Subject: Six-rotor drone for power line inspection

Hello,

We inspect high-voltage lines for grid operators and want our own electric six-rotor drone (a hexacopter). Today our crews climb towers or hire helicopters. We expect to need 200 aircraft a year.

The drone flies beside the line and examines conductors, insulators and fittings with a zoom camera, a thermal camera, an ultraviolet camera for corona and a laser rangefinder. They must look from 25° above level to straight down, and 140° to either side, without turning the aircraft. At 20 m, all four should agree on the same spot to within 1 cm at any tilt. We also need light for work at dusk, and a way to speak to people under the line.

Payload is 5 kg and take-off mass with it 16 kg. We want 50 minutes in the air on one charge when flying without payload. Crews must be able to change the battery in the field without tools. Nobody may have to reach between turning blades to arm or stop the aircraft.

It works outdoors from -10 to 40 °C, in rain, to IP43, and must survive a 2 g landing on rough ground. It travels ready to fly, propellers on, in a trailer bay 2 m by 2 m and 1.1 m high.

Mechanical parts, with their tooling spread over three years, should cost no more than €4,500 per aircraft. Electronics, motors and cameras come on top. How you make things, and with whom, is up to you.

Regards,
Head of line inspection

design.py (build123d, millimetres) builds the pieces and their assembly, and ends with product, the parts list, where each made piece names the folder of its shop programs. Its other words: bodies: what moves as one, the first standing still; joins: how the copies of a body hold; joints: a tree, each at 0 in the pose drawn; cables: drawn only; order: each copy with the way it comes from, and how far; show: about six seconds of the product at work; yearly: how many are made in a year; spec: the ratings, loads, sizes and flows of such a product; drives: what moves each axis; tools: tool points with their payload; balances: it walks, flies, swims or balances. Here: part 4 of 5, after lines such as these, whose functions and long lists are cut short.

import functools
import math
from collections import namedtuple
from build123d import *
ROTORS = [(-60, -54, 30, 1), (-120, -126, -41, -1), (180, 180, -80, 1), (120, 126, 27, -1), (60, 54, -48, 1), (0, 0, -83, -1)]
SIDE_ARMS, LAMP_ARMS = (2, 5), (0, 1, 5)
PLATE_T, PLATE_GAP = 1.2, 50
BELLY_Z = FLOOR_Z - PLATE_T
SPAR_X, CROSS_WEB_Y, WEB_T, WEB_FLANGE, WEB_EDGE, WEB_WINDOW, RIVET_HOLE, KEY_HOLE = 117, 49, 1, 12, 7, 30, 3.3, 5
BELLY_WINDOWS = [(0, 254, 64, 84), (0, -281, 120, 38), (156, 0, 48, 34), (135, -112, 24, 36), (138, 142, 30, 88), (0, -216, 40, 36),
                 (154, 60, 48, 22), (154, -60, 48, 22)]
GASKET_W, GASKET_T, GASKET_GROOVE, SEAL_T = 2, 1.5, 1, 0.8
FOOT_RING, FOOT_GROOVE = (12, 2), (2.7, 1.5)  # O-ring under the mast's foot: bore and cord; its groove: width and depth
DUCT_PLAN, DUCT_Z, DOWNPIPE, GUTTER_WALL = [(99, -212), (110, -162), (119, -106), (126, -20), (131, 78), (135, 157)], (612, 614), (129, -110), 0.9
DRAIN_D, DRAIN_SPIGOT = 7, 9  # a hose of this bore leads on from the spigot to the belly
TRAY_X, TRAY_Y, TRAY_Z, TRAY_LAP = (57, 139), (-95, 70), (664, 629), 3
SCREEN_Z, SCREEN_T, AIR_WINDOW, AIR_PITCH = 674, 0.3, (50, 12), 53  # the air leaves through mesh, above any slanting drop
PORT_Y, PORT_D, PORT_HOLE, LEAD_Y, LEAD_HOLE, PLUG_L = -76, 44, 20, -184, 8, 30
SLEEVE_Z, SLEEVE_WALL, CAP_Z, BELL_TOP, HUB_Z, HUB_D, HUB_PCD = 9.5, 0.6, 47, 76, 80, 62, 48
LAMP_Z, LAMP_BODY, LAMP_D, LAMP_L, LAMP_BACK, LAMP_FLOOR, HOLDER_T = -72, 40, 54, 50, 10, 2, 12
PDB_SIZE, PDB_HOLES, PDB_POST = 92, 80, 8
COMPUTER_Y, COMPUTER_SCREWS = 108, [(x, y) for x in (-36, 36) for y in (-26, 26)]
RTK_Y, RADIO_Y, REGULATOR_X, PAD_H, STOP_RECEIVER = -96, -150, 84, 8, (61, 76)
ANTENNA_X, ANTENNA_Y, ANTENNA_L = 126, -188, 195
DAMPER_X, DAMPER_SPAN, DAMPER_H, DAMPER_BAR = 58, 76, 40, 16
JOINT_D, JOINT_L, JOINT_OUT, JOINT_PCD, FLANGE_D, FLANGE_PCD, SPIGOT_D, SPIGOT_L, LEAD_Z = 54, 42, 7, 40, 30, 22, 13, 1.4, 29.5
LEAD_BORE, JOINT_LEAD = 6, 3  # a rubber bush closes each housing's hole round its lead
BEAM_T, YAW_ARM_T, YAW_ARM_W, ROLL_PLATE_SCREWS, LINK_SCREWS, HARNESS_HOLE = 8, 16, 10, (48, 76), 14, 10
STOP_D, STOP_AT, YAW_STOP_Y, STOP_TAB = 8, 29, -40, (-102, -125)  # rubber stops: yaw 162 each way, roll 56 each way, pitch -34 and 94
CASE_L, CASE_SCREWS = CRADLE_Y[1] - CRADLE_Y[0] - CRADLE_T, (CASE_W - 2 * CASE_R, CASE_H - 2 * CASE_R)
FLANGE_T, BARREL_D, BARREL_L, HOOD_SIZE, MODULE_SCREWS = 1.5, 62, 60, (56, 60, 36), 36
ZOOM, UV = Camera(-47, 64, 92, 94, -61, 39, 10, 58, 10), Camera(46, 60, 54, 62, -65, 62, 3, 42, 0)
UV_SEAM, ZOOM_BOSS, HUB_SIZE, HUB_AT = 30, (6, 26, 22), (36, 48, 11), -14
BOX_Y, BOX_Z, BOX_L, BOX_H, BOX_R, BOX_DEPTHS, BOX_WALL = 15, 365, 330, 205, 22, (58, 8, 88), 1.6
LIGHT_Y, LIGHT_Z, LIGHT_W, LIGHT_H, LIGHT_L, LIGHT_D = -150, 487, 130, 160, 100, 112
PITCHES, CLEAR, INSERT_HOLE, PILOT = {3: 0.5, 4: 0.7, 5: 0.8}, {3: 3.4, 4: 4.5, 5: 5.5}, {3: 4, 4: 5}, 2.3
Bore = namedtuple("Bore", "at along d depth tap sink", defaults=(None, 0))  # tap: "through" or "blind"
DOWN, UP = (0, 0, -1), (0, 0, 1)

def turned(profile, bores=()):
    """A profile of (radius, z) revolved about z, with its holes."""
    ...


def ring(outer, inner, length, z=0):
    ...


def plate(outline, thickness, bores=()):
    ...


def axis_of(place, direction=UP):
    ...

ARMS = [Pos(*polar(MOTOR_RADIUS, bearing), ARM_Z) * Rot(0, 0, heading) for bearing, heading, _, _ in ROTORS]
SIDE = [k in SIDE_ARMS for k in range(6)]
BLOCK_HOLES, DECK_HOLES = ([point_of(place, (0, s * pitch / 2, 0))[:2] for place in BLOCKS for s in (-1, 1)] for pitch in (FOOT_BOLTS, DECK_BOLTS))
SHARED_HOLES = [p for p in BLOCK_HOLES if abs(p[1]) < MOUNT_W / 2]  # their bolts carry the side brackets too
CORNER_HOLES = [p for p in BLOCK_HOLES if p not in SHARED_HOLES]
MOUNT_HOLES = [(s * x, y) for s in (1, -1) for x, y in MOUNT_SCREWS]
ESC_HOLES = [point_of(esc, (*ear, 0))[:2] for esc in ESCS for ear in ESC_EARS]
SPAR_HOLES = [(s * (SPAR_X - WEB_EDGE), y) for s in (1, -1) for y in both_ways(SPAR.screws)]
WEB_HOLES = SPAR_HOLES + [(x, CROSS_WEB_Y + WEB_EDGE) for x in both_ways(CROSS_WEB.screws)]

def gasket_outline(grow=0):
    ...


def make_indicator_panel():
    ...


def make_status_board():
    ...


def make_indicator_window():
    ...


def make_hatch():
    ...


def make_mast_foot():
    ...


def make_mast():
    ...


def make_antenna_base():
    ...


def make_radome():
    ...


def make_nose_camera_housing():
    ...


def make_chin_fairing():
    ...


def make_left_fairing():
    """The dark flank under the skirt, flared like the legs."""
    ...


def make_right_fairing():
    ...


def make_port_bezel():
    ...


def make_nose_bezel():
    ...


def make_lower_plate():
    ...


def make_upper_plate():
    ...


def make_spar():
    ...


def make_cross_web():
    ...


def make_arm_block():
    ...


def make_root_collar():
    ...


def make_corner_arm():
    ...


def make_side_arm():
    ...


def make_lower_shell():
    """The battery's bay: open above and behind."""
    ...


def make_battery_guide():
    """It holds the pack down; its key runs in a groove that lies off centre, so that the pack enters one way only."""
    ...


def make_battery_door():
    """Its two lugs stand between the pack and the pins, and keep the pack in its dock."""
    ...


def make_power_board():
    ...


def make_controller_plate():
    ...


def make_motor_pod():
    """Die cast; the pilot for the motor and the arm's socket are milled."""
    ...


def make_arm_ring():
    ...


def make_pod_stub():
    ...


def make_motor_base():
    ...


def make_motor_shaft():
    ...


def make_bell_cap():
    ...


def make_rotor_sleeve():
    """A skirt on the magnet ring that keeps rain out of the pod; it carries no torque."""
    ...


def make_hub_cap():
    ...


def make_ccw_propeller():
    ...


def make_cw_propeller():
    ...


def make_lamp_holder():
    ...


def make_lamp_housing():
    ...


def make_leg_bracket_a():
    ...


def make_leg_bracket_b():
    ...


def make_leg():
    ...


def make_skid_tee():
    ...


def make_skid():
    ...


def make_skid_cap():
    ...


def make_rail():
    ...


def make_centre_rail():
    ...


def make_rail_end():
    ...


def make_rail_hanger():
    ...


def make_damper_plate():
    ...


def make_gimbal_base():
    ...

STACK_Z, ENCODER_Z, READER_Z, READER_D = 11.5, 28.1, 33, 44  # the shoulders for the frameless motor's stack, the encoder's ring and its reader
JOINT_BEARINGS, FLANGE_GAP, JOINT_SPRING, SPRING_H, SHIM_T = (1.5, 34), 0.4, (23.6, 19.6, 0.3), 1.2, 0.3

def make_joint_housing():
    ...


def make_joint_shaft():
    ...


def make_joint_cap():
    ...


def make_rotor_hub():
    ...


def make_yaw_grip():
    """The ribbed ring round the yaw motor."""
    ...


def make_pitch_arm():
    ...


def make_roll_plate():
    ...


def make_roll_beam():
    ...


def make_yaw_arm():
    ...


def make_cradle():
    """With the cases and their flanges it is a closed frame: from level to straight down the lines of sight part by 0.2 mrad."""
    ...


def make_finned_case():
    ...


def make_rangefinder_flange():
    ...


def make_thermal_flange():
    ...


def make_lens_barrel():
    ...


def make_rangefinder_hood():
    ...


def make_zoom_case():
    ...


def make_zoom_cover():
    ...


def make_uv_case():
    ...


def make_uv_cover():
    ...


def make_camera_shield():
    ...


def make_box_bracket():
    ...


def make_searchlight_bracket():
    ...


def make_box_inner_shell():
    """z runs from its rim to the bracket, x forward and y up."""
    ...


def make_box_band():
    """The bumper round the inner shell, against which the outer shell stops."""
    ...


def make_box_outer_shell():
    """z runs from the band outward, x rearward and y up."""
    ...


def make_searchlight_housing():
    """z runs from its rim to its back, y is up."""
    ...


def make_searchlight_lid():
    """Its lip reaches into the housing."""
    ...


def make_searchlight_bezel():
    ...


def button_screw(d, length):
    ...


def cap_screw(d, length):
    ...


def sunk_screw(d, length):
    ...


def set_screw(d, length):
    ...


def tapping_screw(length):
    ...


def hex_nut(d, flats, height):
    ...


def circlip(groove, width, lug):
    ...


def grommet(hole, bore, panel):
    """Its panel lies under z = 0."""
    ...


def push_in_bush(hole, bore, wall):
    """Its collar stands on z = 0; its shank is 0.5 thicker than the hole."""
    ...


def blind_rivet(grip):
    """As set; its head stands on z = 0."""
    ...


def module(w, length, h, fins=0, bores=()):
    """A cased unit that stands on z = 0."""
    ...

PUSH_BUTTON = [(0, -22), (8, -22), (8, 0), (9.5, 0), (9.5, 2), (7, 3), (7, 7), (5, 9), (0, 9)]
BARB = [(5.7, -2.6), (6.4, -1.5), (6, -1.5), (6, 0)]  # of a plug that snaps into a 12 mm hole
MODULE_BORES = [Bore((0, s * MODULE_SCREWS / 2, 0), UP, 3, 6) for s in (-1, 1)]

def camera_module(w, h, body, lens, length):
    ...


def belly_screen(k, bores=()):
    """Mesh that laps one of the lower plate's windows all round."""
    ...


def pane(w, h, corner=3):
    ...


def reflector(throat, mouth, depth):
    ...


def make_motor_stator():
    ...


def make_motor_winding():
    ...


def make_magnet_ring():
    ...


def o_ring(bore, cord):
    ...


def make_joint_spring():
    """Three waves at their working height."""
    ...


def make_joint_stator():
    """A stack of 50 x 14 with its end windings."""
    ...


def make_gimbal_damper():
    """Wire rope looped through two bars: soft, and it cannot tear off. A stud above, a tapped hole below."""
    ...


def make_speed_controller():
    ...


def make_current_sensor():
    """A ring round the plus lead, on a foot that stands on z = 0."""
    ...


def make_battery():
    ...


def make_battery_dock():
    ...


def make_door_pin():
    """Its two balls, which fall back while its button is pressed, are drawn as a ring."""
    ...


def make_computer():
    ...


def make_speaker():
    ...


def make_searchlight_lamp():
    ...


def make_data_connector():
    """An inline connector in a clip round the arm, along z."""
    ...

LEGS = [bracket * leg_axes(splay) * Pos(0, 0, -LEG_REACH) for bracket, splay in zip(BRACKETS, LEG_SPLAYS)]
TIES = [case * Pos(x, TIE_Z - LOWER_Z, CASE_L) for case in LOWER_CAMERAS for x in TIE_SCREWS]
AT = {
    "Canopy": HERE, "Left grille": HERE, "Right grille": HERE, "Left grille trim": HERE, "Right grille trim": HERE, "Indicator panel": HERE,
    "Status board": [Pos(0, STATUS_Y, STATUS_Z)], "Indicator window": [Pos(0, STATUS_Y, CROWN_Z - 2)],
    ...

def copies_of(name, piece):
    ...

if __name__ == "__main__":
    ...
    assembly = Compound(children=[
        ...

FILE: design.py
        *copies_of("Indicator panel", make_indicator_panel()),  # Indicator panel
        *copies_of("Status board", make_status_board()),  # Status board
        *copies_of("Indicator window", make_indicator_window()),  # Indicator window
        *copies_of("Port bezel", make_port_bezel()),  # Port bezel
        *copies_of("Hatch", make_hatch()),  # Hatch
        *copies_of("Mast foot", make_mast_foot()),  # Mast foot
        *copies_of("Mast", make_mast()),  # Mast
        *copies_of("Antenna base", make_antenna_base()),  # Antenna base
        *copies_of("Radome", make_radome()),  # Radome
        *copies_of("Nose camera housing", make_nose_camera_housing()),  # Nose camera housing
        *copies_of("Chin fairing", make_chin_fairing()),  # Chin fairing
        *copies_of("Nose bezel", make_nose_bezel()),  # Nose bezel
        *copies_of("Lower plate", make_lower_plate()),  # Lower plate
        *copies_of("Upper plate", make_upper_plate()),  # Upper plate
        *copies_of("Spar", make_spar()),  # Spar
        *copies_of("Cross web", make_cross_web()),  # Cross web
        *copies_of("Arm block", make_arm_block()),  # Arm block
        *copies_of("Root collar", make_root_collar()),  # Root collar
        *copies_of("Corner arm", make_corner_arm()),  # Corner arm
        *copies_of("Side arm", make_side_arm()),  # Side arm
        *copies_of("Lower shell", make_lower_shell()),  # Lower shell
        *copies_of("Left fairing", make_left_fairing()),  # Left fairing
        *copies_of("Right fairing", make_right_fairing()),  # Right fairing
        *copies_of("Battery door", make_battery_door()),  # Battery door
        *copies_of("Battery guide", make_battery_guide()),  # Battery guide
        *copies_of("Power board", make_power_board()),  # Power board
        *copies_of("Controller plate", make_controller_plate()),  # Controller plate
        *copies_of("Motor pod", make_motor_pod()),  # Motor pod
        *copies_of("Arm ring", make_arm_ring()),  # Arm ring
        *copies_of("Pod stub", make_pod_stub()),  # Pod stub
        *copies_of("Motor base", make_motor_base()),  # Motor base
        *copies_of("Motor shaft", make_motor_shaft()),  # Motor shaft
        *copies_of("Bell cap", make_bell_cap()),  # Bell cap
        *copies_of("Rotor sleeve", make_rotor_sleeve()),  # Rotor sleeve
        *copies_of("CCW propeller", make_ccw_propeller()),  # CCW propeller
        *copies_of("CW propeller", make_cw_propeller()),  # CW propeller
        *copies_of("Hub cap", make_hub_cap()),  # Hub cap
        *copies_of("Lamp holder", make_lamp_holder()),  # Lamp holder
        *copies_of("Lamp housing", make_lamp_housing()),  # Lamp housing
        *copies_of("Leg bracket A", make_leg_bracket_a()),  # Leg bracket A
        *copies_of("Leg bracket B", make_leg_bracket_b()),  # Leg bracket B
        *copies_of("Leg", make_leg()),  # Leg
        *copies_of("Skid tee", make_skid_tee()),  # Skid tee
        *copies_of("Skid", make_skid()),  # Skid
        *copies_of("Skid cap", make_skid_cap()),  # Skid cap
        *copies_of("Rail", make_rail()),  # Rail
        *copies_of("Centre rail", make_centre_rail()),  # Centre rail

        *copies_of("Rail end", make_rail_end()),  # Rail end
        *copies_of("Rail hanger", make_rail_hanger()),  # Rail hanger
        *copies_of("Damper plate", make_damper_plate()),  # Damper plate
        *copies_of("Gimbal base", make_gimbal_base()),  # Gimbal base
        *copies_of("Yaw grip", make_yaw_grip()),  # Yaw grip
        *copies_of("Joint housing", make_joint_housing()),  # Joint housing
        *copies_of("Joint cap", make_joint_cap()),  # Joint cap
        *copies_of("Joint shaft", make_joint_shaft()),  # Joint shaft
        *copies_of("Rotor hub", make_rotor_hub()),  # Rotor hub
        *copies_of("Yaw arm", make_yaw_arm()),  # Yaw arm
        *copies_of("Roll plate", make_roll_plate()),  # Roll plate
        *copies_of("Pitch arm", make_pitch_arm()),  # Pitch arm
        *copies_of("Roll beam", make_roll_beam()),  # Roll beam
        *copies_of("Cradle", make_cradle()),  # Cradle
        *copies_of("Finned case", make_finned_case()),  # Finned case
        *copies_of("Rangefinder hood", make_rangefinder_hood()),  # Rangefinder hood
        *copies_of("Rangefinder flange", make_rangefinder_flange()),  # Rangefinder flange
        *copies_of("Thermal flange", make_thermal_flange()),  # Thermal flange
        *copies_of("Lens barrel", make_lens_barrel()),  # Lens barrel
        *copies_of("Zoom case", make_zoom_case()),  # Zoom case
        *copies_of("Zoom cover", make_zoom_cover()),  # Zoom cover
        *copies_of("UV case", make_uv_case()),  # UV case
        *copies_of("UV cover", make_uv_cover()),  # UV cover
        *copies_of("Camera shield", make_camera_shield()),  # Camera shield
        *copies_of("Box bracket", make_box_bracket()),  # Box bracket
        *copies_of("Searchlight bracket", make_searchlight_bracket()),  # Searchlight bracket
        *copies_of("Box inner shell", make_box_inner_shell()),  # Box inner shell
        *copies_of("Box band", make_box_band()),  # Box band
        *copies_of("Box outer shell", make_box_outer_shell()),  # Box outer shell
        *copies_of("Searchlight housing", make_searchlight_housing()),  # Searchlight housing
        *copies_of("Searchlight lid", make_searchlight_lid()),  # Searchlight lid
        *copies_of("Searchlight bezel", make_searchlight_bezel()),  # Searchlight bezel
        *copies_of("Hood screw", button_screw(4, 8)),  # Hood screw
        *copies_of("Hood washer", ring(11, 4.3, 0.8)),  # Hood washer
        *copies_of("Hatch screw", tapping_screw(9.5)),  # Hatch screw
        *copies_of("Foot screw", button_screw(3, 16)),  # Foot screw
        *copies_of("Foot nut", hex_nut(3, 5.5, 4)),  # Foot nut
        *copies_of("Nose screw", tapping_screw(9.5)),  # Nose screw
        *copies_of("Deck screw, thread lock", button_screw(3, 8)),  # Deck screw, thread lock
        *copies_of("Web screw, thread lock", button_screw(3, 6)),  # Web screw, thread lock
        *copies_of("Web rivet", blind_rivet(PLATE_T + WEB_T)),  # Web rivet
        *copies_of("Block screw", cap_screw(3, 8)),  # Block screw
        *copies_of("Mount bolt", button_screw(3, 6)),  # Mount bolt
        *copies_of("Bracket bolt", cap_screw(3, 12)),  # Bracket bolt
        *copies_of("Clinch nut", turned([(1.5, -0.9), (2.1, -0.9), (2.1, 0), (3.15, 0), (3.15, 1.5), (1.5, 1.5)])),  # Clinch nut
        *copies_of("Shell screw", tapping_screw(9.5)),  # Shell screw
        *copies_of("Dock screw", sunk_screw(3, 12)),  # Dock screw
        *copies_of("Dock nut", hex_nut(3, 5.5, 4)),  # Dock nut
        *copies_of("Door pin", make_door_pin()),  # Door pin
        *copies_of("Board standoff", ring(4.2, 3, PDB_POST)),  # Board standoff
        *copies_of("Board screw", button_screw(3, 6)),  # Board screw
        *copies_of("Controller screw", button_screw(3, 6)),  # Controller screw
        *copies_of("Computer screw, thread lock", button_screw(3, 6)),  # Computer screw, thread lock
        *copies_of("Arm pin", turned([(0, 0), (1.2, 0), (1.5, 0.3), (1.5, 5.7), (1.2, 6), (0, 6)])),  # Arm pin
        *copies_of("Lamp set screw", set_screw(5, 6)),  # Lamp set screw
        *copies_of("Stub screw", button_screw(3, 10)),  # Stub screw
        *copies_of("Stub nut", hex_nut(3, 5.5, 4)),  # Stub nut
        *copies_of("Motor screw, thread lock", button_screw(4, 8)),  # Motor screw, thread lock
        *copies_of("Blade screw, thread lock", button_screw(3, 12)),  # Blade screw, thread lock
        *copies_of("Hub screw, thread lock", button_screw(5, 16)),  # Hub screw, thread lock
        *copies_of("Holder screw", cap_screw(4, 12)),  # Holder screw
        *copies_of("Bracket insert", ring(5, 4, 8, -8)),  # Bracket insert
        *copies_of("Bracket screw", button_screw(4, 10)),  # Bracket screw
        *copies_of("Leg bolt", cap_screw(3, 40)),  # Leg bolt
        *copies_of("Leg nut", hex_nut(3, 5.5, 4)),  # Leg nut
        *copies_of("Pinch bolt", cap_screw(3, 16)),  # Pinch bolt
        *copies_of("Pinch nut", hex_nut(3, 5.5, 4)),  # Pinch nut
        *copies_of("Skid bolt", cap_screw(3, 35)),  # Skid bolt
        *copies_of("Skid nut", hex_nut(3, 5.5, 4)),  # Skid nut
        *copies_of("Damper plate screw", button_screw(4, 10)),  # Damper plate screw
        *copies_of("Damper nut", hex_nut(4, 7, 5)),  # Damper nut
        *copies_of("Damper screw", button_screw(4, 10)),  # Damper screw
        *copies_of("Yaw motor screw", button_screw(3, 8)),  # Yaw motor screw
        *copies_of("Yaw flange screw", cap_screw(3, 16)),  # Yaw flange screw
        *copies_of("Roll plate screw", sunk_screw(4, 16)),  # Roll plate screw
        *copies_of("Link screw", sunk_screw(3, 12)),  # Link screw
        *copies_of("Cap screw, thread lock", button_screw(3, 6)),  # Cap screw, thread lock
        *copies_of("Roll flange screw", cap_screw(3, 14)),  # Roll flange screw
        *copies_of("Beam screw", cap_screw(3, 16)),  # Beam screw
        *copies_of("Cheek screw, thread lock", button_screw(3, 6)),  # Cheek screw, thread lock
        *copies_of("Case screw", tapping_screw(9.5)),  # Case screw
        *copies_of("Tie screw, thread lock", button_screw(3, 6)),  # Tie screw, thread lock
        *copies_of("Cover screw", tapping_screw(9.5)),  # Cover screw
        *copies_of("Camera foot screw", tapping_screw(9.5)),  # Camera foot screw
        *copies_of("Module screw, thread lock", button_screw(3, 6)),  # Module screw, thread lock
        *copies_of("Mount screw", tapping_screw(9.5)),  # Mount screw
        *copies_of("Box insert", ring(4, 3, 4, -4)),  # Box insert
        *copies_of("Box screw", button_screw(3, 6)),  # Box screw
        *copies_of("Light insert", ring(4, 3, 4, -4)),  # Light insert
        *copies_of("Light screw", button_screw(3, 8)),  # Light screw
        *copies_of("Speaker screw", tapping_screw(9.5)),  # Speaker screw
        *copies_of("Lamp screw", button_screw(3, 6)),  # Lamp screw
        *copies_of("Motor bearing outer", ring(24, 15.9, 6)),  # Motor bearing outer
        *copies_of("Motor bearing inner", ring(15.8, 12, 6)),  # Motor bearing inner
        *copies_of("Joint bearing outer", ring(24, 18, 5)),  # Joint bearing outer
        *copies_of("Joint bearing inner", ring(17.9, 15, 5)),  # Joint bearing inner
        *copies_of("Motor circlip", circlip(11.5, 1.6, 3.3)),  # Motor circlip
        *copies_of("Joint circlip", circlip(14.3, 1.8, 3.6)),  # Joint circlip
        *copies_of("Joint spring", make_joint_spring()),  # Joint spring
        *copies_of("Spring shim", ring(23.9, 17, SHIM_T)),  # Spring shim
        *copies_of("Motor stator", make_motor_stator()),  # Motor stator
        *copies_of("Motor winding", make_motor_winding()),  # Motor winding
        *copies_of("Magnet ring", make_magnet_ring()),  # Magnet ring
        *copies_of("Joint stator", make_joint_stator()),  # Joint stator
        *copies_of("Joint rotor", ring(33.8, 26, 18)),  # Joint rotor
        *copies_of("Encoder ring", ring(24, 17, 2.4)),  # Encoder ring
        *copies_of("Encoder reader", ring(READER_D, 20, 1.6)),  # Encoder reader
        *copies_of("Slip ring stator", turned([(0, 9), (5.95, 9), (5.95, JOINT_L), (10, JOINT_L), (10, JOINT_L + 1.5), (0, JOINT_L + 1.5)])),  # Slip ring stator
        *copies_of("Slip ring rotor", turned([(0, 1), (4.5, 1), (4.95, 1.5), (4.95, 7.5), (2.5, 7.5), (2.5, 8.9), (0, 8.9)])),  # Slip ring rotor
        *copies_of("Blanking plug", turned([(0, 0.5), (0, -0.5), (5, -0.5), (5, -2.6), *BARB, (7, 0), (7, 0.5)])),  # Blanking plug
        *copies_of("Rail plug", turned([(0, 2), (0, 0), (17.6, 0), (17.6, -10), (18.8, -10), (19.5, -8), (19.5, 0), (20.5, 0), (20.5, 1.2), (19.5, 2)])),  # Rail plug
        *copies_of("Hatch gasket", plate(gasket_outline(), GASKET_T)),  # Hatch gasket
        *copies_of("Foot seal", o_ring(*FOOT_RING)),  # Foot seal
        *copies_of("Sealing washer", ring(7, 3.1, SEAL_T)),  # Sealing washer
        *copies_of("Gutter screen", plate(Face.make_rect(TRAY_Y[1] - TRAY_Y[0] - 4, AIR_WINDOW[1] + 4), SCREEN_T)),  # Gutter screen
        *copies_of("Tail screen", belly_screen(0)),  # Tail screen
        *copies_of("Nose screen", belly_screen(1)),  # Nose screen
        *copies_of("Arm screen", belly_screen(2)),  # Arm screen
        *copies_of("Hose screen", belly_screen(3, [Bore((DOWNPIPE[0] - BELLY_WINDOWS[3][0], DOWNPIPE[1] - BELLY_WINDOWS[3][1], 0), UP, DRAIN_D + 2.6, SCREEN_T)])),  # Hose screen
        *copies_of("Flank screen", belly_screen(4)),  # Flank screen
        *copies_of("Belly screen", belly_screen(5)),  # Belly screen
        *copies_of("Drain hose", ring(DRAIN_D + 2, DRAIN_D, DUCT_Z[0] - 1 - BELLY_Z)),  # Drain hose
        *copies_of("Lead socket", turned([(0, -10), (4, -10), (4, 0), (5.5, 0), (5.5, 3), (4, 3), (4, 9), (0, 9)])),  # Lead socket
        *copies_of("Socket nut", hex_nut(8, 10, 2.5)),  # Socket nut
        *copies_of("Lead plug", turned([(0, 9), (4, 9), (4, 3.5), (6, 3.5), (6, 14), (5, 14), (5, 24), (3, PLUG_L), (0, PLUG_L)])),  # Lead plug
        *copies_of("Harness bush", turned([(3.5, -6), (HARNESS_HOLE / 2 + 0.1, -6), (HARNESS_HOLE / 2 + 0.1, 0), (7, 0), (7, 1), (4.5, 1), (3.5, 0)])),  # Harness bush
        *copies_of("Lead bush", push_in_bush(LEAD_BORE, JOINT_LEAD, 1.9)),  # Lead bush
        *copies_of("Case grommet", grommet(8, 5, 1.5)),  # Case grommet
        *copies_of("Plate grommet", grommet(12, 8, PLATE_T)),  # Plate grommet
        *copies_of("Web grommet", grommet(WEB_WINDOW, 24, WEB_T)),  # Web grommet
        *copies_of("Gimbal damper", make_gimbal_damper()),  # Gimbal damper
        *copies_of("Stop buffer", turned([(0, -6), (1.5, -6), (1.5, 0), (STOP_D / 2, 0), (STOP_D / 2, 8), (0, 8)])),  # Stop buffer
        *copies_of("Stop nut", hex_nut(3, 5.5, 2.4)),  # Stop nut
        *copies_of("Gel pad", module(14, 14, PAD_H)),  # Gel pad
        *copies_of("Battery", make_battery()),  # Battery
        *copies_of("Current sensor", make_current_sensor()),  # Current sensor
        *copies_of("Battery dock", make_battery_dock()),  # Battery dock
        *copies_of("Power plug", module(15.6, 8, 16)),  # Power plug
        *copies_of("Regulator plug", module(10, 5.2, 12)),  # Regulator plug
        *copies_of("Sense plug", module(8, 4.6, 8)),  # Sense plug
        *copies_of("Speed controller", make_speed_controller()),  # Speed controller
        *copies_of("LED driver", module(26, 36, 12)),  # LED driver
        *copies_of("Flight controller", module(45, 64, 20)),  # Flight controller
        *copies_of("Computer", make_computer()),  # Computer
        *copies_of("RTK receiver", module(50, 40, 14)),  # RTK receiver
        *copies_of("Radio", module(60, 44, 18, fins=7)),  # Radio
        *copies_of("Stop receiver", module(30, 28, 10)),  # Stop receiver
        *copies_of("Payload regulator", module(36, 56, 16, fins=9)),  # Payload regulator
        *copies_of("Avionics regulator", module(36, 56, 16, fins=9)),  # Avionics regulator
        *copies_of("GNSS antenna", turned([(0, 0), (45, 0), (45, 1.6), (25, 1.6), (25, 9), (0, 9)])),  # GNSS antenna
        *copies_of("Link antenna", turned([(0, 7), (3, 7), (3, 0), (6, 0), (6, -16), (4, -18), (4, -110), (7, -116), (7, 3 - ANTENNA_L), (5, -ANTENNA_L), (0, -ANTENNA_L)])),  # Link antenna
        *copies_of("Antenna nut", hex_nut(6, 10, 3.2)),  # Antenna nut
        *copies_of("Power button", turned(PUSH_BUTTON)),  # Power button
        *copies_of("Arming button", turned(PUSH_BUTTON)),  # Arming button
        *copies_of("Button nut", hex_nut(16, 19, 3)),  # Button nut
        *copies_of("Nose camera", turned([(0, -14), (12, -14), (12, 0), (9, 0), (9, 6), (5, 7), (0, 7.4)])),  # Nose camera
        *copies_of("Range sensor", turned([(0, -16), (6.9, -16), (6.9, 2), (13.6, 2), (13.6, 3.5), (0, 3.5)])),  # Range sensor
        *copies_of("Lamp LED", turned([(0, 0), (14, 0), (14, 2), (4, 2), (4, 18), (3, 21), (0, 22)])),  # Lamp LED
        *copies_of("Lamp reflector", reflector(5, 24.9, LAMP_L - 24)),  # Lamp reflector
        *copies_of("Lamp glass", turned([(0, 0), (25.5, 0), (25.5, 1.5), (0, 1.5)])),  # Lamp glass
        *copies_of("Gimbal controller", module(60, 30, 12)),  # Gimbal controller
        *copies_of("Roll driver", module(16, 40, 9)),  # Roll driver
        *copies_of("Pitch driver", module(40, BEAM_T - 1, 18)),  # Pitch driver
        *copies_of("Camera hub", module(*HUB_SIZE)),  # Camera hub
        *copies_of("Zoom camera", camera_module(56, 62, 70, 52, ZOOM.back - ZOOM.front - 10)),  # Zoom camera
        *copies_of("Zoom window", turned([(0, 0), (32, 0), (32, 2), (0, 2)])),  # Zoom window
        *copies_of("UV camera", camera_module(36, 44, 80, 34, UV.back - UV.front - 10)),  # UV camera
        *copies_of("UV filter", pane(45, 52)),  # UV filter
        *copies_of("Rangefinder", camera_module(44, 46, 60, 36, CASE_L + HOOD_SIZE[2] - 7)),  # Rangefinder
        *copies_of("Rangefinder window", pane(50, 54, 4)),  # Rangefinder window
        *copies_of("Thermal camera", camera_module(45, 45, 60, 40, CASE_L + BARREL_L - 6)),  # Thermal camera
        *copies_of("Thermal window", turned([(0, 0), (24, 0), (24, 2), (0, 2)])),  # Thermal window
        *copies_of("Loudspeaker", make_speaker()),  # Loudspeaker
        *copies_of("Amplifier", module(80, 50, 16, fins=8)),  # Amplifier
        *copies_of("Data connector", make_data_connector()),  # Data connector
        *copies_of("Searchlight lamp", make_searchlight_lamp()),  # Searchlight lamp
        *copies_of("Searchlight reflector", reflector(10, 54.4, LIGHT_L - BOX_WALL - 43.5)),  # Searchlight reflector
        *copies_of("Searchlight glass", turned([(0, 0), (54.4, 0), (54.4, 2), (0, 2)])),  # Searchlight glass
    ])


# ---------------------------------------------------------------- product
def made(folder, material, finish):
    return {"folder": folder, "material": material, "finish": finish}


def standard(name):
    return {"bought": name}


def stainless(name):
    return {"bought": name, "finish": "stainless steel"}


def unit(name, material, finish, grams, **more):
    return {"bought": name, "material": material, "finish": finish, "grams": grams, **more}


def carbon(size, grams, modulus=110):
    return unit(f"roll-wrapped carbon fibre tube {size}, {modulus} GPa lengthwise, with plies at 45 degrees, cut and drilled by its maker",
                "carbon fibre and epoxy", "#27282b plastic", grams)


def stud(d, start, end):
    return {"male": True, "d": d, "pitch": PITCHES.get(d, 1), "from": [0, 0, start], "to": [0, 0, end]}


def tapped(bores):
    return [{"male": False, "d": b.d, "pitch": PITCHES.get(b.d, 1), "from": list(b.at), "to": list(Vector(b.at) + Vector(b.along) * b.depth)} for b in bores]


def of(name, k=None, each=1):
    """The copies of a piece: all of them, or the k-th set of so many."""
    return [f"{name}-{i + 1}" for i in (range(len(AT[name])) if k is None else range(k * each, (k + 1) * each))]


def one(name, k=0):
    return f"{name}-{k + 1}"


def place_of(copy):
    name, number = copy.rsplit("-", 1)
    return AT[name][int(number) - 1]


ROTOR_MOTOR = "wound stator for a brushless outrunner motor 9107, 24 slots, 170 KV, 44.4 V 1600 W"
ROTOR_MAGNETS = "magnet rotor ring for a brushless outrunner motor 9107, 28 poles"
JOINT_MOTOR = "frameless torque motor 50 x 14 with side leads, bore 26, 0.42 N m"
BUTTON = "sealed momentary push button switch 16 mm, one pole, 24 V 2 A, IP67, with a plug-in tail"
SLIP_RING = "capsule slip ring 12 mm, 18 ways of 2 A, 60 V, for gigabit Ethernet"
# Every machine screw without a lock nut is locked: by thread lock in metal, by a nylon patch where it passes ASA.
PIECES = {
    "Canopy": made("canopy", "ASA", "#6b7078 plastic"),
    "Left grille": made("left_grille", "ASA", "#222326 plastic"),
    "Right grille": made("right_grille", "ASA", "#222326 plastic"),
    "Left grille trim": made("left_grille_trim", "ASA", "#e8d21c plastic"),
    "Right grille trim": made("right_grille_trim", "ASA", "#e8d21c plastic"),
    "Left gutter": made("left_gutter", "PA12", "#232426 plastic"),
    "Right gutter": made("right_gutter", "PA12", "#232426 plastic"),
    "Indicator panel": made("indicator_panel", "PA12", "#565b63 plastic"),
    "Status board": made("status_board", "FR4", "black plastic"),
    "Indicator window": made("indicator_window", "acrylic", "clear"),
    "Port bezel": made("port_bezel", "aluminium 6061-T6", "aluminium"),
    "Hatch": made("hatch", "aluminium 6061-T6", "#6b7078 paint"),
    "Mast foot": made("mast_foot", "PA12", "#e8d21c plastic"),
    "Mast": made("mast", "aluminium 6061-T6", "#27282b paint"),
    "Antenna base": made("antenna_base", "PA12", "#4a4c50 plastic"),
    "Radome": made("radome", "PA12", "#75777b plastic"),
    "Nose camera housing": made("nose_camera_housing", "PA12", "#2b2c30 plastic"),
    "Chin fairing": made("chin_fairing", "PA12", "#45474c plastic"),
    "Nose bezel": made("nose_bezel", "aluminium 6061-T6", "aluminium"),
    "Lower plate": made("lower_plate", "aluminium 6061-T6", "#27282b paint"),
    "Upper plate": made("upper_plate", "aluminium 6061-T6", "#27282b paint"),
    "Spar": made("spar", "aluminium 5052-H32", "black anodised"),
    "Cross web": made("cross_web", "aluminium 5052-H32", "black anodised"),
    "Arm block": made("arm_block", "aluminium 6061-T6", "black anodised"),
    "Root collar": made("root_collar", "aluminium 6061-T6", "black anodised"),
    "Corner arm": carbon("45 x 43", 82, modulus=200),
    "Side arm": carbon("45 x 42", 137, modulus=200),
    "Lower shell": made("lower_shell", "ASA", "#232426 plastic"),
    "Left fairing": made("left_fairing", "PA12", "#232426 plastic"),
    "Right fairing": made("right_fairing", "PA12", "#232426 plastic"),
    "Battery door": made("battery_door", "PA12", "#232426 plastic"),
    "Battery guide": made("battery_guide", "PA12", "#232426 plastic"),
    "Power board": made("power_board", "FR4", "green plastic"),
    "Controller plate": made("controller_plate", "aluminium 6061-T6", "#27282b paint"),
    "Motor pod": made("motor_pod", "aluminium A380", "#3c3e43 paint"),
    "Arm ring": made("arm_ring", "aluminium 6061-T6", "#e8d21c paint"),
    "Pod stub": made("pod_stub", "PA6-GF30", "#35373b plastic"),
    "Motor base": made("motor_base", "aluminium 6061-T6", "black anodised"),
    "Motor shaft": made("motor_shaft", "stainless steel 303", "stainless steel"),
    "Bell cap": made("bell_cap", "aluminium 6061-T6", "black anodised"),
    "Rotor sleeve": made("rotor_sleeve", "aluminium 6061-T6", "black anodised"),
    "CCW propeller": made("ccw_propeller", "PA6-GF30", "#77797d plastic"),
    "CW propeller": made("cw_propeller", "PA6-GF30", "#77797d plastic"),
    "Hub cap": made("hub_cap", "aluminium 6061-T6", "aluminium"),
    "Lamp holder": made("lamp_holder", "aluminium 6061-T6", "black anodised"),
    "Lamp housing": made("lamp_housing", "aluminium 6061-T6", "black anodised"),
    "Leg bracket A": made("leg_bracket_a", "PA12", "#2b2c30 plastic"),
    "Leg bracket B": made("leg_bracket_b", "PA12", "#2b2c30 plastic"),
    "Leg": carbon("28 x 26", 62),
    "Skid tee": made("skid_tee", "PA6-GF30", "#2b2c30 plastic"),
    "Skid": carbon("22 x 20", 67),
    "Skid cap": made("skid_cap", "rubber EPDM", "black rubber"),
    "Rail": carbon("40 x 38", 91),
    "Centre rail": carbon("40 x 38", 26),
    "Rail end": made("rail_end", "aluminium 6061-T6", "#3c3e43 paint"),
    "Rail hanger": made("rail_hanger", "aluminium 6061-T6", "black anodised"),
    "Damper plate": made("damper_plate", "aluminium 6061-T6", "black anodised"),
    "Gimbal base": made("gimbal_base", "aluminium 6061-T6", "black anodised"),
    "Yaw grip": made("yaw_grip", "PA12", "#2b2c30 plastic"),
    "Joint housing": made("joint_housing", "aluminium 6061-T6", "black anodised"),
    "Joint cap": made("joint_cap", "aluminium 6061-T6", "black anodised"),
    "Joint shaft": made("joint_shaft", "aluminium 7075-T6", "aluminium"),
    "Rotor hub": made("rotor_hub", "aluminium 6061-T6", "aluminium"),
    "Yaw arm": made("yaw_arm", "aluminium 6061-T6", "black anodised"),
    "Roll plate": made("roll_plate", "aluminium 6061-T6", "black anodised"),
    "Pitch arm": made("pitch_arm", "aluminium 6061-T6", "black anodised"),
    "Roll beam": made("roll_beam", "aluminium 6061-T6", "black anodised"),
    "Cradle": made("cradle", "aluminium 5052-H32", "black anodised"),
    "Finned case": made("finned_case", "aluminium 6063-T6", "black anodised"),
    "Rangefinder hood": made("rangefinder_hood", "PA12", "#2b2c30 plastic"),
    "Rangefinder flange": made("rangefinder_flange", "aluminium 6061-T6", "black anodised"),
    "Thermal flange": made("thermal_flange", "aluminium 6061-T6", "black anodised"),
    "Lens barrel": made("lens_barrel", "aluminium 6061-T6", "black anodised"),
    "Zoom case": made("zoom_case", "PA12", "#2b2c30 plastic"),
    "Zoom cover": made("zoom_cover", "PA12", "#2b2c30 plastic"),
    "UV case": made("uv_case", "PA12", "#2b2c30 plastic"),
    "UV cover": made("uv_cover", "PA12", "#2b2c30 plastic"),
    "Camera shield": made("camera_shield", "aluminium 6061-T6", "black anodised"),
    "Box bracket": made("box_bracket", "aluminium 5052-H32", "black anodised"),
    "Searchlight bracket": made("searchlight_bracket", "aluminium 5052-H32", "black anodised"),
    "Box inner shell": made("box_inner_shell", "ASA", "#2f3034 plastic"),
    "Box band": made("box_band", "PA12", "#e8d21c plastic"),
    "Box outer shell": made("box_outer_shell", "ASA", "#2f3034 plastic"),
    "Searchlight housing": made("searchlight_housing", "ASA", "#2f3034 plastic"),
    "Searchlight lid": made("searchlight_lid", "PA12", "#2f3034 plastic"),
    "Searchlight bezel": made("searchlight_bezel", "aluminium 6061-T6", "aluminium"),
    "Left duct": made("left_duct", "PA12", "#232426 plastic"),
    "Right duct": made("right_duct", "PA12", "#232426 plastic"),
    "Hood screw": stainless("ISO7380 M4x8"),
    "Hood washer": unit("nylon washer 4.3 x 11 x 0.8", "nylon", "black plastic", 0.1),
    "Hatch screw": standard("TAPPING 2.9x9.5"),
    "Foot screw": stainless("ISO7380 M3x16"),
    "Foot nut": stainless("ISO10511 M3"),
    "Nose screw": standard("TAPPING 2.9x9.5"),
    "Deck screw, thread lock": stainless("ISO7380 M3x8"),
    "Web screw, thread lock": stainless("ISO7380 M3x6"),
    "Web rivet": unit("blind rivet 3.2 x 6, dome, aluminium, grip 1.5 to 3.5", "aluminium AlMg3.5", "aluminium", 0.34, set=True),
    "Block screw": stainless("ISO4762 M3x8"),
    "Mount bolt": stainless("ISO7380 M3x6"),
    "Bracket bolt": stainless("ISO4762 M3x12"),
    "Clinch nut": standard("CLINCH M3"),
    "Shell screw": standard("TAPPING 2.9x9.5"),
    "Dock screw": stainless("ISO10642 M3x12"),
    "Dock nut": stainless("ISO10511 M3"),
    "Door pin": unit("ball lock pin 5 x 10, button handle, with lanyard", "stainless steel", "stainless steel", 10),
    "Board standoff": standard("STANDOFF M3x8"),
    "Board screw": stainless("ISO7380 M3x6"),
    "Controller screw": stainless("ISO7380 M3x6"),
    "Computer screw, thread lock": stainless("ISO7380 M3x6"),
    "Arm pin": stainless("ISO2338 3x6"),
    "Lamp set screw": stainless("ISO4026 M5x6"),
    "Stub screw": stainless("ISO7380 M3x10"),
    "Stub nut": stainless("ISO10511 M3"),
    "Motor screw, thread lock": stainless("ISO7380 M4x8"),
    "Blade screw, thread lock": stainless("ISO7380 M3x12"),
    "Hub screw, thread lock": stainless("ISO7380 M5x16"),
    "Holder screw": stainless("ISO4762 M4x12"),
    "Bracket insert": standard("INSERT M4x8"),
    "Bracket screw": stainless("ISO7380 M4x10"),
    "Leg bolt": stainless("ISO4762 M3x40"),
    "Leg nut": stainless("ISO10511 M3"),
    "Pinch bolt": stainless("ISO4762 M3x16"),
    "Pinch nut": stainless("ISO10511 M3"),
    "Skid bolt": stainless("ISO4762 M3x35"),
    "Skid nut": stainless("ISO10511 M3"),
    "Damper plate screw": stainless("ISO7380 M4x10"),
    "Damper nut": stainless("ISO10511 M4"),
    "Damper screw": stainless("ISO7380 M4x10"),
    "Yaw motor screw": stainless("ISO7380 M3x8"),
    "Yaw flange screw": stainless("ISO4762 M3x16"),
    "Roll plate screw": stainless("ISO10642 M4x16"),
    "Link screw": stainless("ISO10642 M3x12"),
    "Cap screw, thread lock": stainless("ISO7380 M3x6"),
    "Roll flange screw": stainless("ISO4762 M3x14"),
    "Beam screw": stainless("ISO4762 M3x16"),
    "Cheek screw, thread lock": stainless("ISO7380 M3x6"),
    "Case screw": standard("TAPPING 2.9x9.5"),
    "Tie screw, thread lock": stainless("ISO7380 M3x6"),
    "Cover screw": standard("TAPPING 2.9x9.5"),
    "Camera foot screw": standard("TAPPING 2.9x9.5"),
    "Module screw, thread lock": stainless("ISO7380 M3x6"),
    "Mount screw": standard("TAPPING 2.9x9.5"),
    "Box insert": standard("INSERT M3x4"),
    "Box screw": stainless("ISO7380 M3x6"),
    "Light insert": standard("INSERT M3x4"),
    "Light screw": stainless("ISO7380 M3x8"),
    "Speaker screw": standard("TAPPING 2.9x9.5"),
    "Lamp screw": stainless("ISO7380 M3x6"),
    "Motor bearing outer": standard("BEARING 6901"),
    "Motor bearing inner": standard("BEARING 6901"),
    "Joint bearing outer": standard("BEARING 6802"),
    "Joint bearing inner": standard("BEARING 6802"),
    "Motor circlip": unit("shaft circlip DIN 471 12 x 1, groove 11.5 x 1.1", "spring steel", "blackened steel", 0.5, flexible=True),
    "Joint circlip": unit("shaft circlip DIN 471 15 x 1, groove 14.3 x 1.1", "spring steel", "blackened steel", 0.7, flexible=True),
    "Joint spring": unit("wave spring washer for bearing 6802, 23.6 x 19.6 x 0.3, 35 N at 1.2, 2.0 high when free", "spring steel", "bright steel", 0.3, flexible=True),
    "Spring shim": unit("shim ring 17 x 24 x 0.3, steel, DIN 988", "spring steel", "bright steel", 0.5),
    # 13.9 cm3 of laminations at 7.65, 18.2 cm3 of coils that are 46% copper, and 6.8 cm3 of back iron and magnets at 7.8
    "Motor stator": unit(ROTOR_MOTOR, "laminated silicon steel", "steel", 106),
    "Motor winding": unit(ROTOR_MOTOR, "enamelled copper", "#8c1f1a paint", 75),
    "Magnet ring": unit(ROTOR_MAGNETS, "steel ring with neodymium magnets", "nickel", 53),
    "Joint stator": unit(JOINT_MOTOR, "laminated silicon steel and copper", "copper", 113),
    "Joint rotor": unit(JOINT_MOTOR, "steel ring with neodymium magnets", "nickel", 49),
    "Encoder ring": unit("magnetic encoder ring 24, bore 17", "bonded ferrite", "blackened steel", 3),
    "Encoder reader": unit("magnetic encoder reader board 44, 16 bit absolute", "FR4", "green plastic", 4),
    "Slip ring stator": unit(SLIP_RING, "plastic with gilt contacts", "#e8d21c plastic", 7),
    "Slip ring rotor": unit(SLIP_RING, "plastic with gilt contacts", "black plastic", 2),
    "Blanking plug": unit("nylon snap-in blanking plug for a 12 mm hole", "nylon", "black plastic", 0.3),
    "Rail plug": unit("push-in rubber end plug for 40 mm tube", "rubber EPDM", "black rubber", 5),
    "Hatch gasket": unit("self-adhesive closed-cell EPDM foam strip 2 x 1.5", "foam", "black", 0.3),
    "Foot seal": {"bought": "ORING 12x2", "material": "rubber EPDM"},
    "Sealing washer": unit("bonded sealing washer M3, 3.1 x 7 x 0.8", "stainless steel with an EPDM lip", "stainless steel", 0.15),
    "Gutter screen": unit("stainless wire mesh with openings of 0.5, cut 161 x 16", "stainless steel", "stainless steel", 1.2),
    "Tail screen": unit("stainless wire mesh with openings of 0.5, cut 68 x 88", "stainless steel", "stainless steel", 2.8),
    "Nose screen": unit("stainless wire mesh with openings of 0.5, cut 124 x 42", "stainless steel", "stainless steel", 2.4),
    "Arm screen": unit("stainless wire mesh with openings of 0.5, cut 52 x 38", "stainless steel", "stainless steel", 0.9),
    "Hose screen": unit("stainless wire mesh with openings of 0.5, cut 28 x 40 with a hole of 9.6", "stainless steel", "stainless steel", 0.5),
    "Flank screen": unit("stainless wire mesh with openings of 0.5, cut 34 x 92", "stainless steel", "stainless steel", 1.5),
    "Belly screen": unit("stainless wire mesh with openings of 0.5, cut 44 x 40", "stainless steel", "stainless steel", 0.8),
    "Drain hose": unit("PVC hose 7 x 9, cut 67", "PVC", "black plastic", 2),
    "Lead socket": unit("sealed panel socket M8, 4 ways, 30 V 3 A, with a plug-in tail", "nylon with gilt contacts", "black plastic", 3,
                        threads=[stud(8, 0, -10), stud(8, 3, 9)]),
    "Socket nut": unit("panel nut M8 x 1", "nylon", "black plastic", 0.2, threads=tapped([Bore((0, 0, 0), UP, 8, 2.5)])),
    "Lead plug": unit("sealed cable plug M8, 4 ways, 30 V 3 A", "nylon with gilt contacts", "black plastic", 5, threads=tapped([Bore((0, 0, 3.5), UP, 8, 5.5)])),
    "Harness bush": unit("slit push-in rubber bush for a 10 mm hole, bore 7", "rubber EPDM", "black rubber", 0.4),
    "Lead bush": unit("slit push-in rubber sealing bush for a 6 mm hole and a 3 mm lead", "rubber EPDM", "black rubber", 0.1),
    "Case grommet": unit("rubber grommet for an 8 mm hole, 8 x 5, 1.5 mm panel", "rubber EPDM", "black rubber", 0.4),
    "Plate grommet": unit("rubber grommet for a 12 mm hole, 12 x 8, thin panel", "rubber EPDM", "black rubber", 0.7),
    "Web grommet": unit("rubber grommet for a 30 mm hole, 30 x 24, 1 mm panel", "rubber EPDM", "black rubber", 1.7),
    "Gimbal damper": unit("compact wire rope isolator 40 high, M4, 7 N/mm, 25 N", "stainless rope in aluminium bars", "stainless steel", 11,
                          threads=[stud(4, DAMPER_H, DAMPER_H + 10), *tapped([Bore((0, 0, 0), UP, 4, 8)])]),
    "Stop buffer": unit("rubber stop buffer 8 x 8 with stud M3 x 6", "chloroprene bonded to zinc steel", "black", 1.2, threads=[stud(3, 0, -6)]),
    "Stop nut": stainless("ISO4032 M3"),
    "Gel pad": unit("self-adhesive vibration gel pad 14 x 14 x 8", "silicone", "#4a86c8 plastic", 1.5),
    "Battery": unit("lithium-ion battery 12S 44.4 V 22 Ah with protection board, CAN port, output switch, fuse and thermistor, IP54",
                    "lithium cells in a plastic case", "#303236 plastic", 3800),
    "Current sensor": unit("Hall current sensor 200 A, 5 V, for a 9 mm lead, potted, IP67", "plastic and ferrite", "#2b4fa0 plastic", 12),
    "Battery dock": unit("anti-spark battery dock connector 180 A, floating, with six signal pins and a face seal", "nylon with gilt contacts", "#d9a514 plastic", 28),
    "Power plug": unit("keyed plug and socket XT60, 60 A", "nylon with gilt contacts", "#e6b410 plastic", 7),
    "Regulator plug": unit("keyed plug and socket XT30, 30 A", "nylon with gilt contacts", "#e6b410 plastic", 2),
    "Sense plug": unit("keyed plug and socket JST PH, 3 ways", "nylon", "white plastic", 0.5),
    "Speed controller": unit("brushless speed controller ESC 60 A, 12S, potted, IP67, on an aluminium base with thermal paste", "aluminium and FR4", "black anodised", 45),
    "LED driver": unit("constant-current LED driver, 12 V in, four channels, 50 W, potted, IP67", "aluminium and FR4", "black plastic", 20),
    "Flight controller": unit("flight controller with two inertial sensors and barometer, 5 V 3 W, in a sealed case with a breather, IP54",
                              "aluminium and FR4", "#55585e paint", 70),
    "Computer": unit("onboard computer with fan, 12 V 15 W, in a sealed case, IP54", "aluminium and FR4", "black anodised", 160,
                     threads=tapped([Bore((x, y, 0), UP, 3, 6) for x, y in COMPUTER_SCREWS])),
    "RTK receiver": unit("RTK GNSS receiver, 5 V 1 W, in a sealed case, IP54", "aluminium and FR4", "black plastic", 30),
    "Radio": unit("control and video radio 2.4 GHz, 5 V 8 W, in a sealed case, IP54", "aluminium and FR4", "#9a9da3 paint", 65),
    "Stop receiver": unit("remote stop receiver 868 MHz with a latching relay and its own antenna, 5 V 0.2 W, potted, IP67", "plastic and FR4", "red plastic", 11),
    "Payload regulator": unit("step-down regulator 90 V to 12 V, 20 A, potted, IP67", "aluminium and FR4", "black anodised", 50),
    "Avionics regulator": unit("step-down regulator 90 V to 5 V, 5 A, potted, IP67", "aluminium and FR4", "black anodised", 35),
    "GNSS antenna": unit("multi-band GNSS patch antenna with ground plane and compass, 90 mm", "ceramic on FR4", "#c9b48a plastic", 55),
    "Link antenna": unit("dipole antenna 2.4 GHz with bulkhead stud M6", "plastic over copper", "black plastic", 20, threads=[stud(6, 0, 7)]),
    "Antenna nut": standard("ISO4035 M6"),
    "Power button": unit(BUTTON, "plastic", "black plastic", 9, threads=[stud(16, 0, -12)]),
    "Arming button": unit(BUTTON, "plastic", "black plastic", 9, threads=[stud(16, 0, -12)]),
    "Button nut": unit("panel nut M16 x 1", "nylon", "black plastic", 0.5, threads=tapped([Bore((0, 0, 0), UP, 16, 3)])),
    "Nose camera": unit("wide-angle USB camera module, 5 V 1 W", "plastic and glass", "#2a2f86 plastic", 12),
    "Range sensor": unit("time-of-flight range sensor with window, 5 V 0.5 W", "plastic and glass", "#3a3c40 plastic", 8),
    "Lamp LED": unit("LED module 3 W white on an aluminium pedestal", "aluminium", "#f4f0dc plastic", 6),
    "Lamp reflector": unit("faceted LED reflector 50 mm", "metallised PC", "chrome", 4),
    "Lamp glass": unit("glass disc 51 x 1.5", "glass", "clear", 7.7),
    "Gimbal controller": unit("three-axis gimbal controller with yaw servo driver, 60 V 5 A, 13 A peak, potted, IP67", "aluminium and FR4", "black anodised", 28),
    "Roll driver": unit("brushless servo driver, 60 V 5 A, 13 A peak, potted, IP67", "plastic and FR4", "black plastic", 8),
    "Pitch driver": unit("two-channel brushless servo driver, 60 V 5 A, 13 A peak, potted, IP67", "plastic and FR4", "black plastic", 10),
    "Camera hub": unit("video hub with Ethernet and inertial sensor, 60 V in, 12 V 20 W out, 2 W, potted, IP67", "plastic and FR4", "black plastic", 20),
    "Zoom camera": unit("zoom block camera 30x, 12 V 5 W", "plastic, steel and glass", "black plastic", 240, threads=tapped(MODULE_BORES)),
    "Zoom window": unit("flat coated window 64 x 2", "glass", "#27304f plastic", 16),
    "UV camera": unit("solar-blind ultraviolet corona camera, 12 V 4 W", "aluminium and glass", "black anodised", 150, threads=tapped(MODULE_BORES)),
    "UV filter": unit("ultraviolet band filter 45 x 52", "glass", "#b62bd0 plastic", 12),
    "Rangefinder": unit("laser rangefinder module 905 nm, class 1, 12 V 2 W", "aluminium and glass", "black anodised", 90, threads=tapped(MODULE_BORES)),
    # The window's green is what its infrared coating reflects
    "Rangefinder window": unit("flat laser window 50 x 54 x 2, anti-reflection coated, passing 99% at 905 nm", "glass", "#52dc86 plastic", 13),
    "Thermal camera": unit("thermal camera core 640 x 512 with 35 mm lens, 12 V 2 W", "aluminium and germanium", "black anodised", 150,
                           threads=tapped(MODULE_BORES)),
    "Thermal window": unit("flat coated germanium window 48 x 2", "germanium", "#43309a plastic", 19),
    "Loudspeaker": unit("neodymium loudspeaker 96 x 96 x 34, 2 ohm, 30 W, with a weatherproof cone", "steel and plastic", "black plastic", 130),
    "Amplifier": unit("class D amplifier, 12 V, 30 W into 2 ohm, potted, IP67", "aluminium and FR4", "black anodised", 55),
    "Data connector": unit("sealed inline connector, 4 ways, in a spring clip for 45 mm tube", "nylon", "#d5d7da plastic", 8),
    "Searchlight lamp": unit("LED module 20 W white on a finned heat sink 92 x 42, 2 K/W", "aluminium", "aluminium", 120, threads=tapped(MODULE_BORES)),
    "Searchlight reflector": unit("faceted LED reflector 109 mm", "metallised PC", "chrome", 22),
    "Searchlight glass": unit("clear polycarbonate disc 109 x 2", "PC", "clear", 22),
}
PIECES["Motor shaft"]["threads"] = tapped([Bore((0, 0, HUB_Z + 4), DOWN, 5, 13)])

TUBES = [one("Side arm", SIDE_ARMS.index(k)) if SIDE[k] else one("Corner arm", k - (k > SIDE_ARMS[0])) for k in range(6)]
PROPELLERS = [one("CCW propeller" if sense > 0 else "CW propeller", k // 2) for k, (*_, sense) in enumerate(ROTORS)]
LEG_BRACKETS = ["Leg bracket A-1", "Leg bracket B-1", "Leg bracket B-2", "Leg bracket A-2"]
NUT_SEATS = [*["Lower plate-1"] * len(CORNER_HOLES + ESC_HOLES), *["Box bracket-1" if x > 0 else "Searchlight bracket-1" for x, _ in SHARED_HOLES + MOUNT_HOLES],
             *["Upper plate-1"] * 2, *[one("Spar", x < 0) if (x, y) in SPAR_HOLES else "Cross web-1" for x, y in WEB_HOLES], *["Cradle-1"] * len(TIES)]


def joint_case(k):
    return [*[one(name, k) for name in ("Joint housing", "Joint stator", "Joint cap", "Encoder reader", "Joint spring", "Spring shim", "Lead bush")],
            *of("Joint bearing outer", k, 2), *of("Cap screw, thread lock", k, 3)]


def joint_output(k):
    return [one(name, k) for name in ("Joint shaft", "Joint circlip", "Rotor hub", "Joint rotor", "Encoder ring")] + of("Joint bearing inner", k, 2)


def every(*names):
    return [copy for name in names for copy in of(name)]


BODIES = {
    "frame": ["Lower plate-1"],
    **{f"rotor {k + 1}": [*[one(name, k) for name in ("Motor shaft", "Motor circlip", "Bell cap", "Rotor sleeve", "Magnet ring", "Hub cap",
        "Hub screw, thread lock")],
                          *of("Motor bearing inner", k, 2), *of("Blade screw, thread lock", k, 4), PROPELLERS[k]] for k in range(6)},
    "yaw link": [*joint_output(0), *joint_case(1), "Blanking plug-1", "Slip ring rotor-1", "Stop buffer-2", *of("Link screw", 0, 4),
                 *every("Yaw arm", "Yaw flange screw", "Harness bush", "Roll driver", "Roll plate", "Roll plate screw")],
    "roll link": [*joint_output(1), *joint_case(2), *joint_case(3), *of("Blanking plug")[1:], *of("Stop buffer")[2:], *of("Link screw")[4:],
                  *every("Pitch arm", "Roll beam", "Roll flange screw", "Beam screw", "Pitch driver")],
    "cradle": [*joint_output(2), *joint_output(3), *of("Clinch nut")[-len(TIES):],
               *every("Cradle", "Module screw, thread lock", "Cheek screw, thread lock", "Camera hub", "Finned case", "Case screw", "Rangefinder",
                      "Rangefinder hood", "Rangefinder window", "Thermal camera", "Thermal flange",
                      "Lens barrel", "Thermal window", "Zoom case", "Zoom camera", "Zoom cover", "Zoom window", "UV case", "UV camera", "UV cover", "UV filter",
                      "Camera shield", "Rangefinder flange", "Tie screw, thread lock",
                      "Cover screw", "Camera foot screw")],
}


def paired(first, second, how):
    """Each copy of the first piece is joined to its share of the second's."""
    a, b = (of(x) if isinstance(x, str) else x for x in (first, second))
    return [[copy, b[i * len(b) // len(a)], how] for i, copy in enumerate(a)]


GUTTERS, DUCTS = every("Left gutter", "Right gutter"), every("Left duct", "Right duct")
BELLY_SCREENS = every("Tail screen", "Nose screen", "Arm screen", "Hose screen", "Flank screen", "Belly screen")

# A leg with its tee is one spare part; it and the skid are only bolted in.
BONDED = [*[(name, "Canopy") for name in ("Left grille", "Right grille", "Left grille trim", "Right grille trim", "Left gutter", "Right gutter", "Indicator panel")],
          (DUCTS, "Canopy"), (GUTTERS, DUCTS), ("Gutter screen", GUTTERS), ("Drain hose", DUCTS), (BELLY_SCREENS, "Lower plate"),
          ("Status board", "Indicator panel"), ("Indicator window", "Indicator panel"), ("Port bezel", "Canopy"), ("Range sensor", "Port bezel"),
          ("Mast", "Mast foot"), ("Antenna base", "Mast"), ("GNSS antenna", "Antenna base"), ("Radome", "Antenna base"),
          ("Nose camera", "Nose camera housing"), ("Nose bezel", "Nose camera housing"),
          ("Root collar", TUBES), ("Arm block", TUBES), ("Motor pod", TUBES), ("Arm pin", TUBES), ("Arm ring", "Motor pod"),
          ("Motor stator", "Motor base"), ("Magnet ring", "Bell cap"), ("Rotor sleeve", "Magnet ring"),
          ("Lamp LED", "Lamp housing"), ("Lamp reflector", "Lamp housing"), ("Lamp glass", "Lamp housing"),
          ("Leg", "Skid tee"), (LEG_BRACKETS, "Rail"), ("Rail end", every("Rail", "Centre rail")),
          *[("Rail hanger", [rail]) for rail in every("Rail", "Centre rail")],
          ("Yaw grip", ["Joint housing-1"]), ("Box band", "Box inner shell"), ("Joint stator", "Joint housing"),
          ("Encoder reader", "Joint cap"), ("Rotor hub", "Joint shaft"), ("Joint rotor", "Rotor hub"), ("Encoder ring", "Rotor hub"),
          ("Slip ring stator", ["Joint cap-1"]), ("Slip ring rotor", ["Joint shaft-1"]),
          ("Rangefinder window", "Rangefinder hood"), ("Rangefinder hood", "Rangefinder flange"), ("Lens barrel", "Thermal flange"),
          ("Thermal window", "Lens barrel"), ("Zoom window", "Zoom case"),
          ("UV filter", "UV case"), ("Camera shield", "UV case"), ("Searchlight glass", "Searchlight bezel"), ("Searchlight reflector", "Searchlight bezel"),
          ("Searchlight bezel", "Searchlight lid"), ("Searchlight lid", "Searchlight housing")]
TAPED = [("Hatch gasket", "Canopy"), ("Current sensor", "Lower plate"), ("LED driver", "Lower plate"), ("Gel pad", "Controller plate"), ("Gel pad", "Flight controller"),
         *[(name, "Upper plate") for name in ("RTK receiver", "Radio", "Stop receiver", "Payload regulator", "Avionics regulator")],
         ("Gimbal controller", "Gimbal base"), ("Roll driver", "Yaw arm"), ("Pitch driver", "Roll beam"), ("Camera hub", "Cradle"), ("Amplifier", "Box inner shell")]
PRESSED = [("Clinch nut", NUT_SEATS), ("Board standoff", "Lower plate"), ("Box insert", "Box inner shell"),
           ("Light insert", "Searchlight housing"), ("Bracket insert", LEG_BRACKETS), ("Motor bearing outer", "Motor base"), ("Motor bearing inner", "Motor shaft"),
           ("Bell cap", "Motor shaft"), ("Skid cap", "Skid"), (of("Joint bearing outer")[0::2], "Joint housing"),
           (of("Joint bearing inner")[0::2], "Joint shaft"), ("Rail plug", every("Rail", "Centre rail")), ("Harness bush", "Yaw arm"),
           ("Lead bush", "Joint housing")]
SNAPPED = [("Blanking plug", of("Joint cap")[1:]), ("Motor circlip", "Motor shaft"), ("Joint circlip", "Joint shaft"), ("Plate grommet", "Lower plate"),
           ("Web grommet", every("Spar", "Cross web")),
           ("Door pin", "Battery door"), ("Case grommet", ["Box inner shell-1", "Searchlight housing-1"])]
CLAMPED = [(LEG_BRACKETS, "Leg"), ("Data connector", [TUBES[4]])]
SOLDERED = [(every("Power plug", "Regulator plug", "Sense plug"), "Power board")]
JOINS = [join for pairs, how in ((BONDED + TAPED, "glue"), (PRESSED, "press"), (SNAPPED, "snap"), (CLAMPED, "clamp"), (SOLDERED, "solder"))
         for a, b in pairs for join in paired(a, b, how)]


# ---------------------------------------------------------------- order of assembly
NOSEWARD, TAILWARD, LEFT, RIGHT = (0, -1, 0), (0, 1, 0), (1, 0, 0), (-1, 0, 0)


def put(copies, way=None, travel=None):
    step = {"put": [copies] if isinstance(copies, str) else copies}
    return step if way is None else {**step, "from": list(way), "travel": travel}


def put_by(copies, *moves):
    return {**put(copies), "path": [list(move) for move in moves]}


def driven(copies, travel=30):
    """Screws, nuts and plugs go in along their own axes, one after the other."""
    return [put(copy, axis_of(place_of(copy)), travel) for copy in copies]


def group(name, *steps):
    return {"group": name, "steps": list(steps)}


def bearing(kind, k):
    return [one(f"{kind} bearing outer", k), one(f"{kind} bearing inner", k)]


def arm_steps(k):
    inward, across = axis_of(ARMS[k], RIGHT), axis_of(ARMS[k], TAILWARD)
    # The shaft is pressed into the upper bearing while a tube through the open base backs its inner ring.
    # The lower bearing follows from below, pushed on both rings at once.
    steps = [group(f"bell {k + 1}", put(one("Bell cap", k)), put(one("Motor shaft", k), DOWN, 30), put(one("Magnet ring", k), DOWN, 60),
                   put(one("Rotor sleeve", k), DOWN, 60)),
             group(f"motor {k + 1}", put(one("Motor base", k)), put(bearing("Motor", 2 * k + 1), UP, 20),
                   put([one("Motor stator", k), one("Motor winding", k)], UP, 40), put(f"@bell {k + 1}", UP, 70),
                   put(bearing("Motor", 2 * k), DOWN, 60), put(one("Motor circlip", k), DOWN, 60))]
    lamp = []
    if k in LAMP_ARMS:
        i = LAMP_ARMS.index(k)
        steps.append(group(f"lamp {i + 1}", put(one("Lamp housing", i)),
                           *[put(one(name, i), NOSEWARD, 60) for name in ("Lamp LED", "Lamp reflector", "Lamp glass")]))
        lamp = [put(one("Lamp holder", i), DOWN, 150), put_by(one("Holder screw", i), (0, 0, -14), (0, -60, 0)),
                put(f"@lamp {i + 1}", NOSEWARD, 70), put(one("Lamp set screw", i), DOWN, 10)]
    pins = of("Arm pin", k, 4)
    return [*steps, group(f"arm {k + 1}", put(one("Motor pod", k)), put(TUBES[k], inward, 50), put(pins[0], DOWN, 10), put(one("Arm ring", k), inward, 450),
                          *([put("Data connector-1", inward, 300)] if k == 4 else []), put(one("Root collar", k), inward, 200),
                          *[put(copy, inward, 100) for copy in of("Arm block", k, 2)], put(pins[1:], DOWN, 10), put(one("Pod stub", k), DOWN, 20),
                          *[put(nut, across, 70) for nut in of("Stub nut", k, 2)], put(of("Stub screw", k, 2), UP, 50), put(f"@motor {k + 1}", UP, 50),
                          put(of("Motor screw, thread lock", k, 4), DOWN, 160), *lamp)]


def leg_steps(k):
    upward, bolts = axis_of(LEGS[k]), of("Leg bolt", k, 2)
    return group(f"leg {k + 1}", put(one("Leg", k)), put(LEG_BRACKETS[k], upward, 70), put(of("Bracket insert", k, 2), UP, 15),
                 put(one("Skid tee", k), -upward, 120), *driven([*bolts, one("Pinch bolt", k)], 45), *driven([*of("Leg nut", k, 2), one("Pinch nut", k)], 15))


def arm_screws(k):
    """The four screws in the feet of an arm's blocks."""
    return [one("Bracket bolt", SHARED_HOLES.index(p)) if SIDE[k] else one("Block screw", CORNER_HOLES.index(p)) for p in BLOCK_HOLES[4 * k:4 * k + 4]]


def clinch_nuts(seat, way=DOWN):
    return put([nut for nut, name in zip(of("Clinch nut"), NUT_SEATS) if name == seat], way, 10)
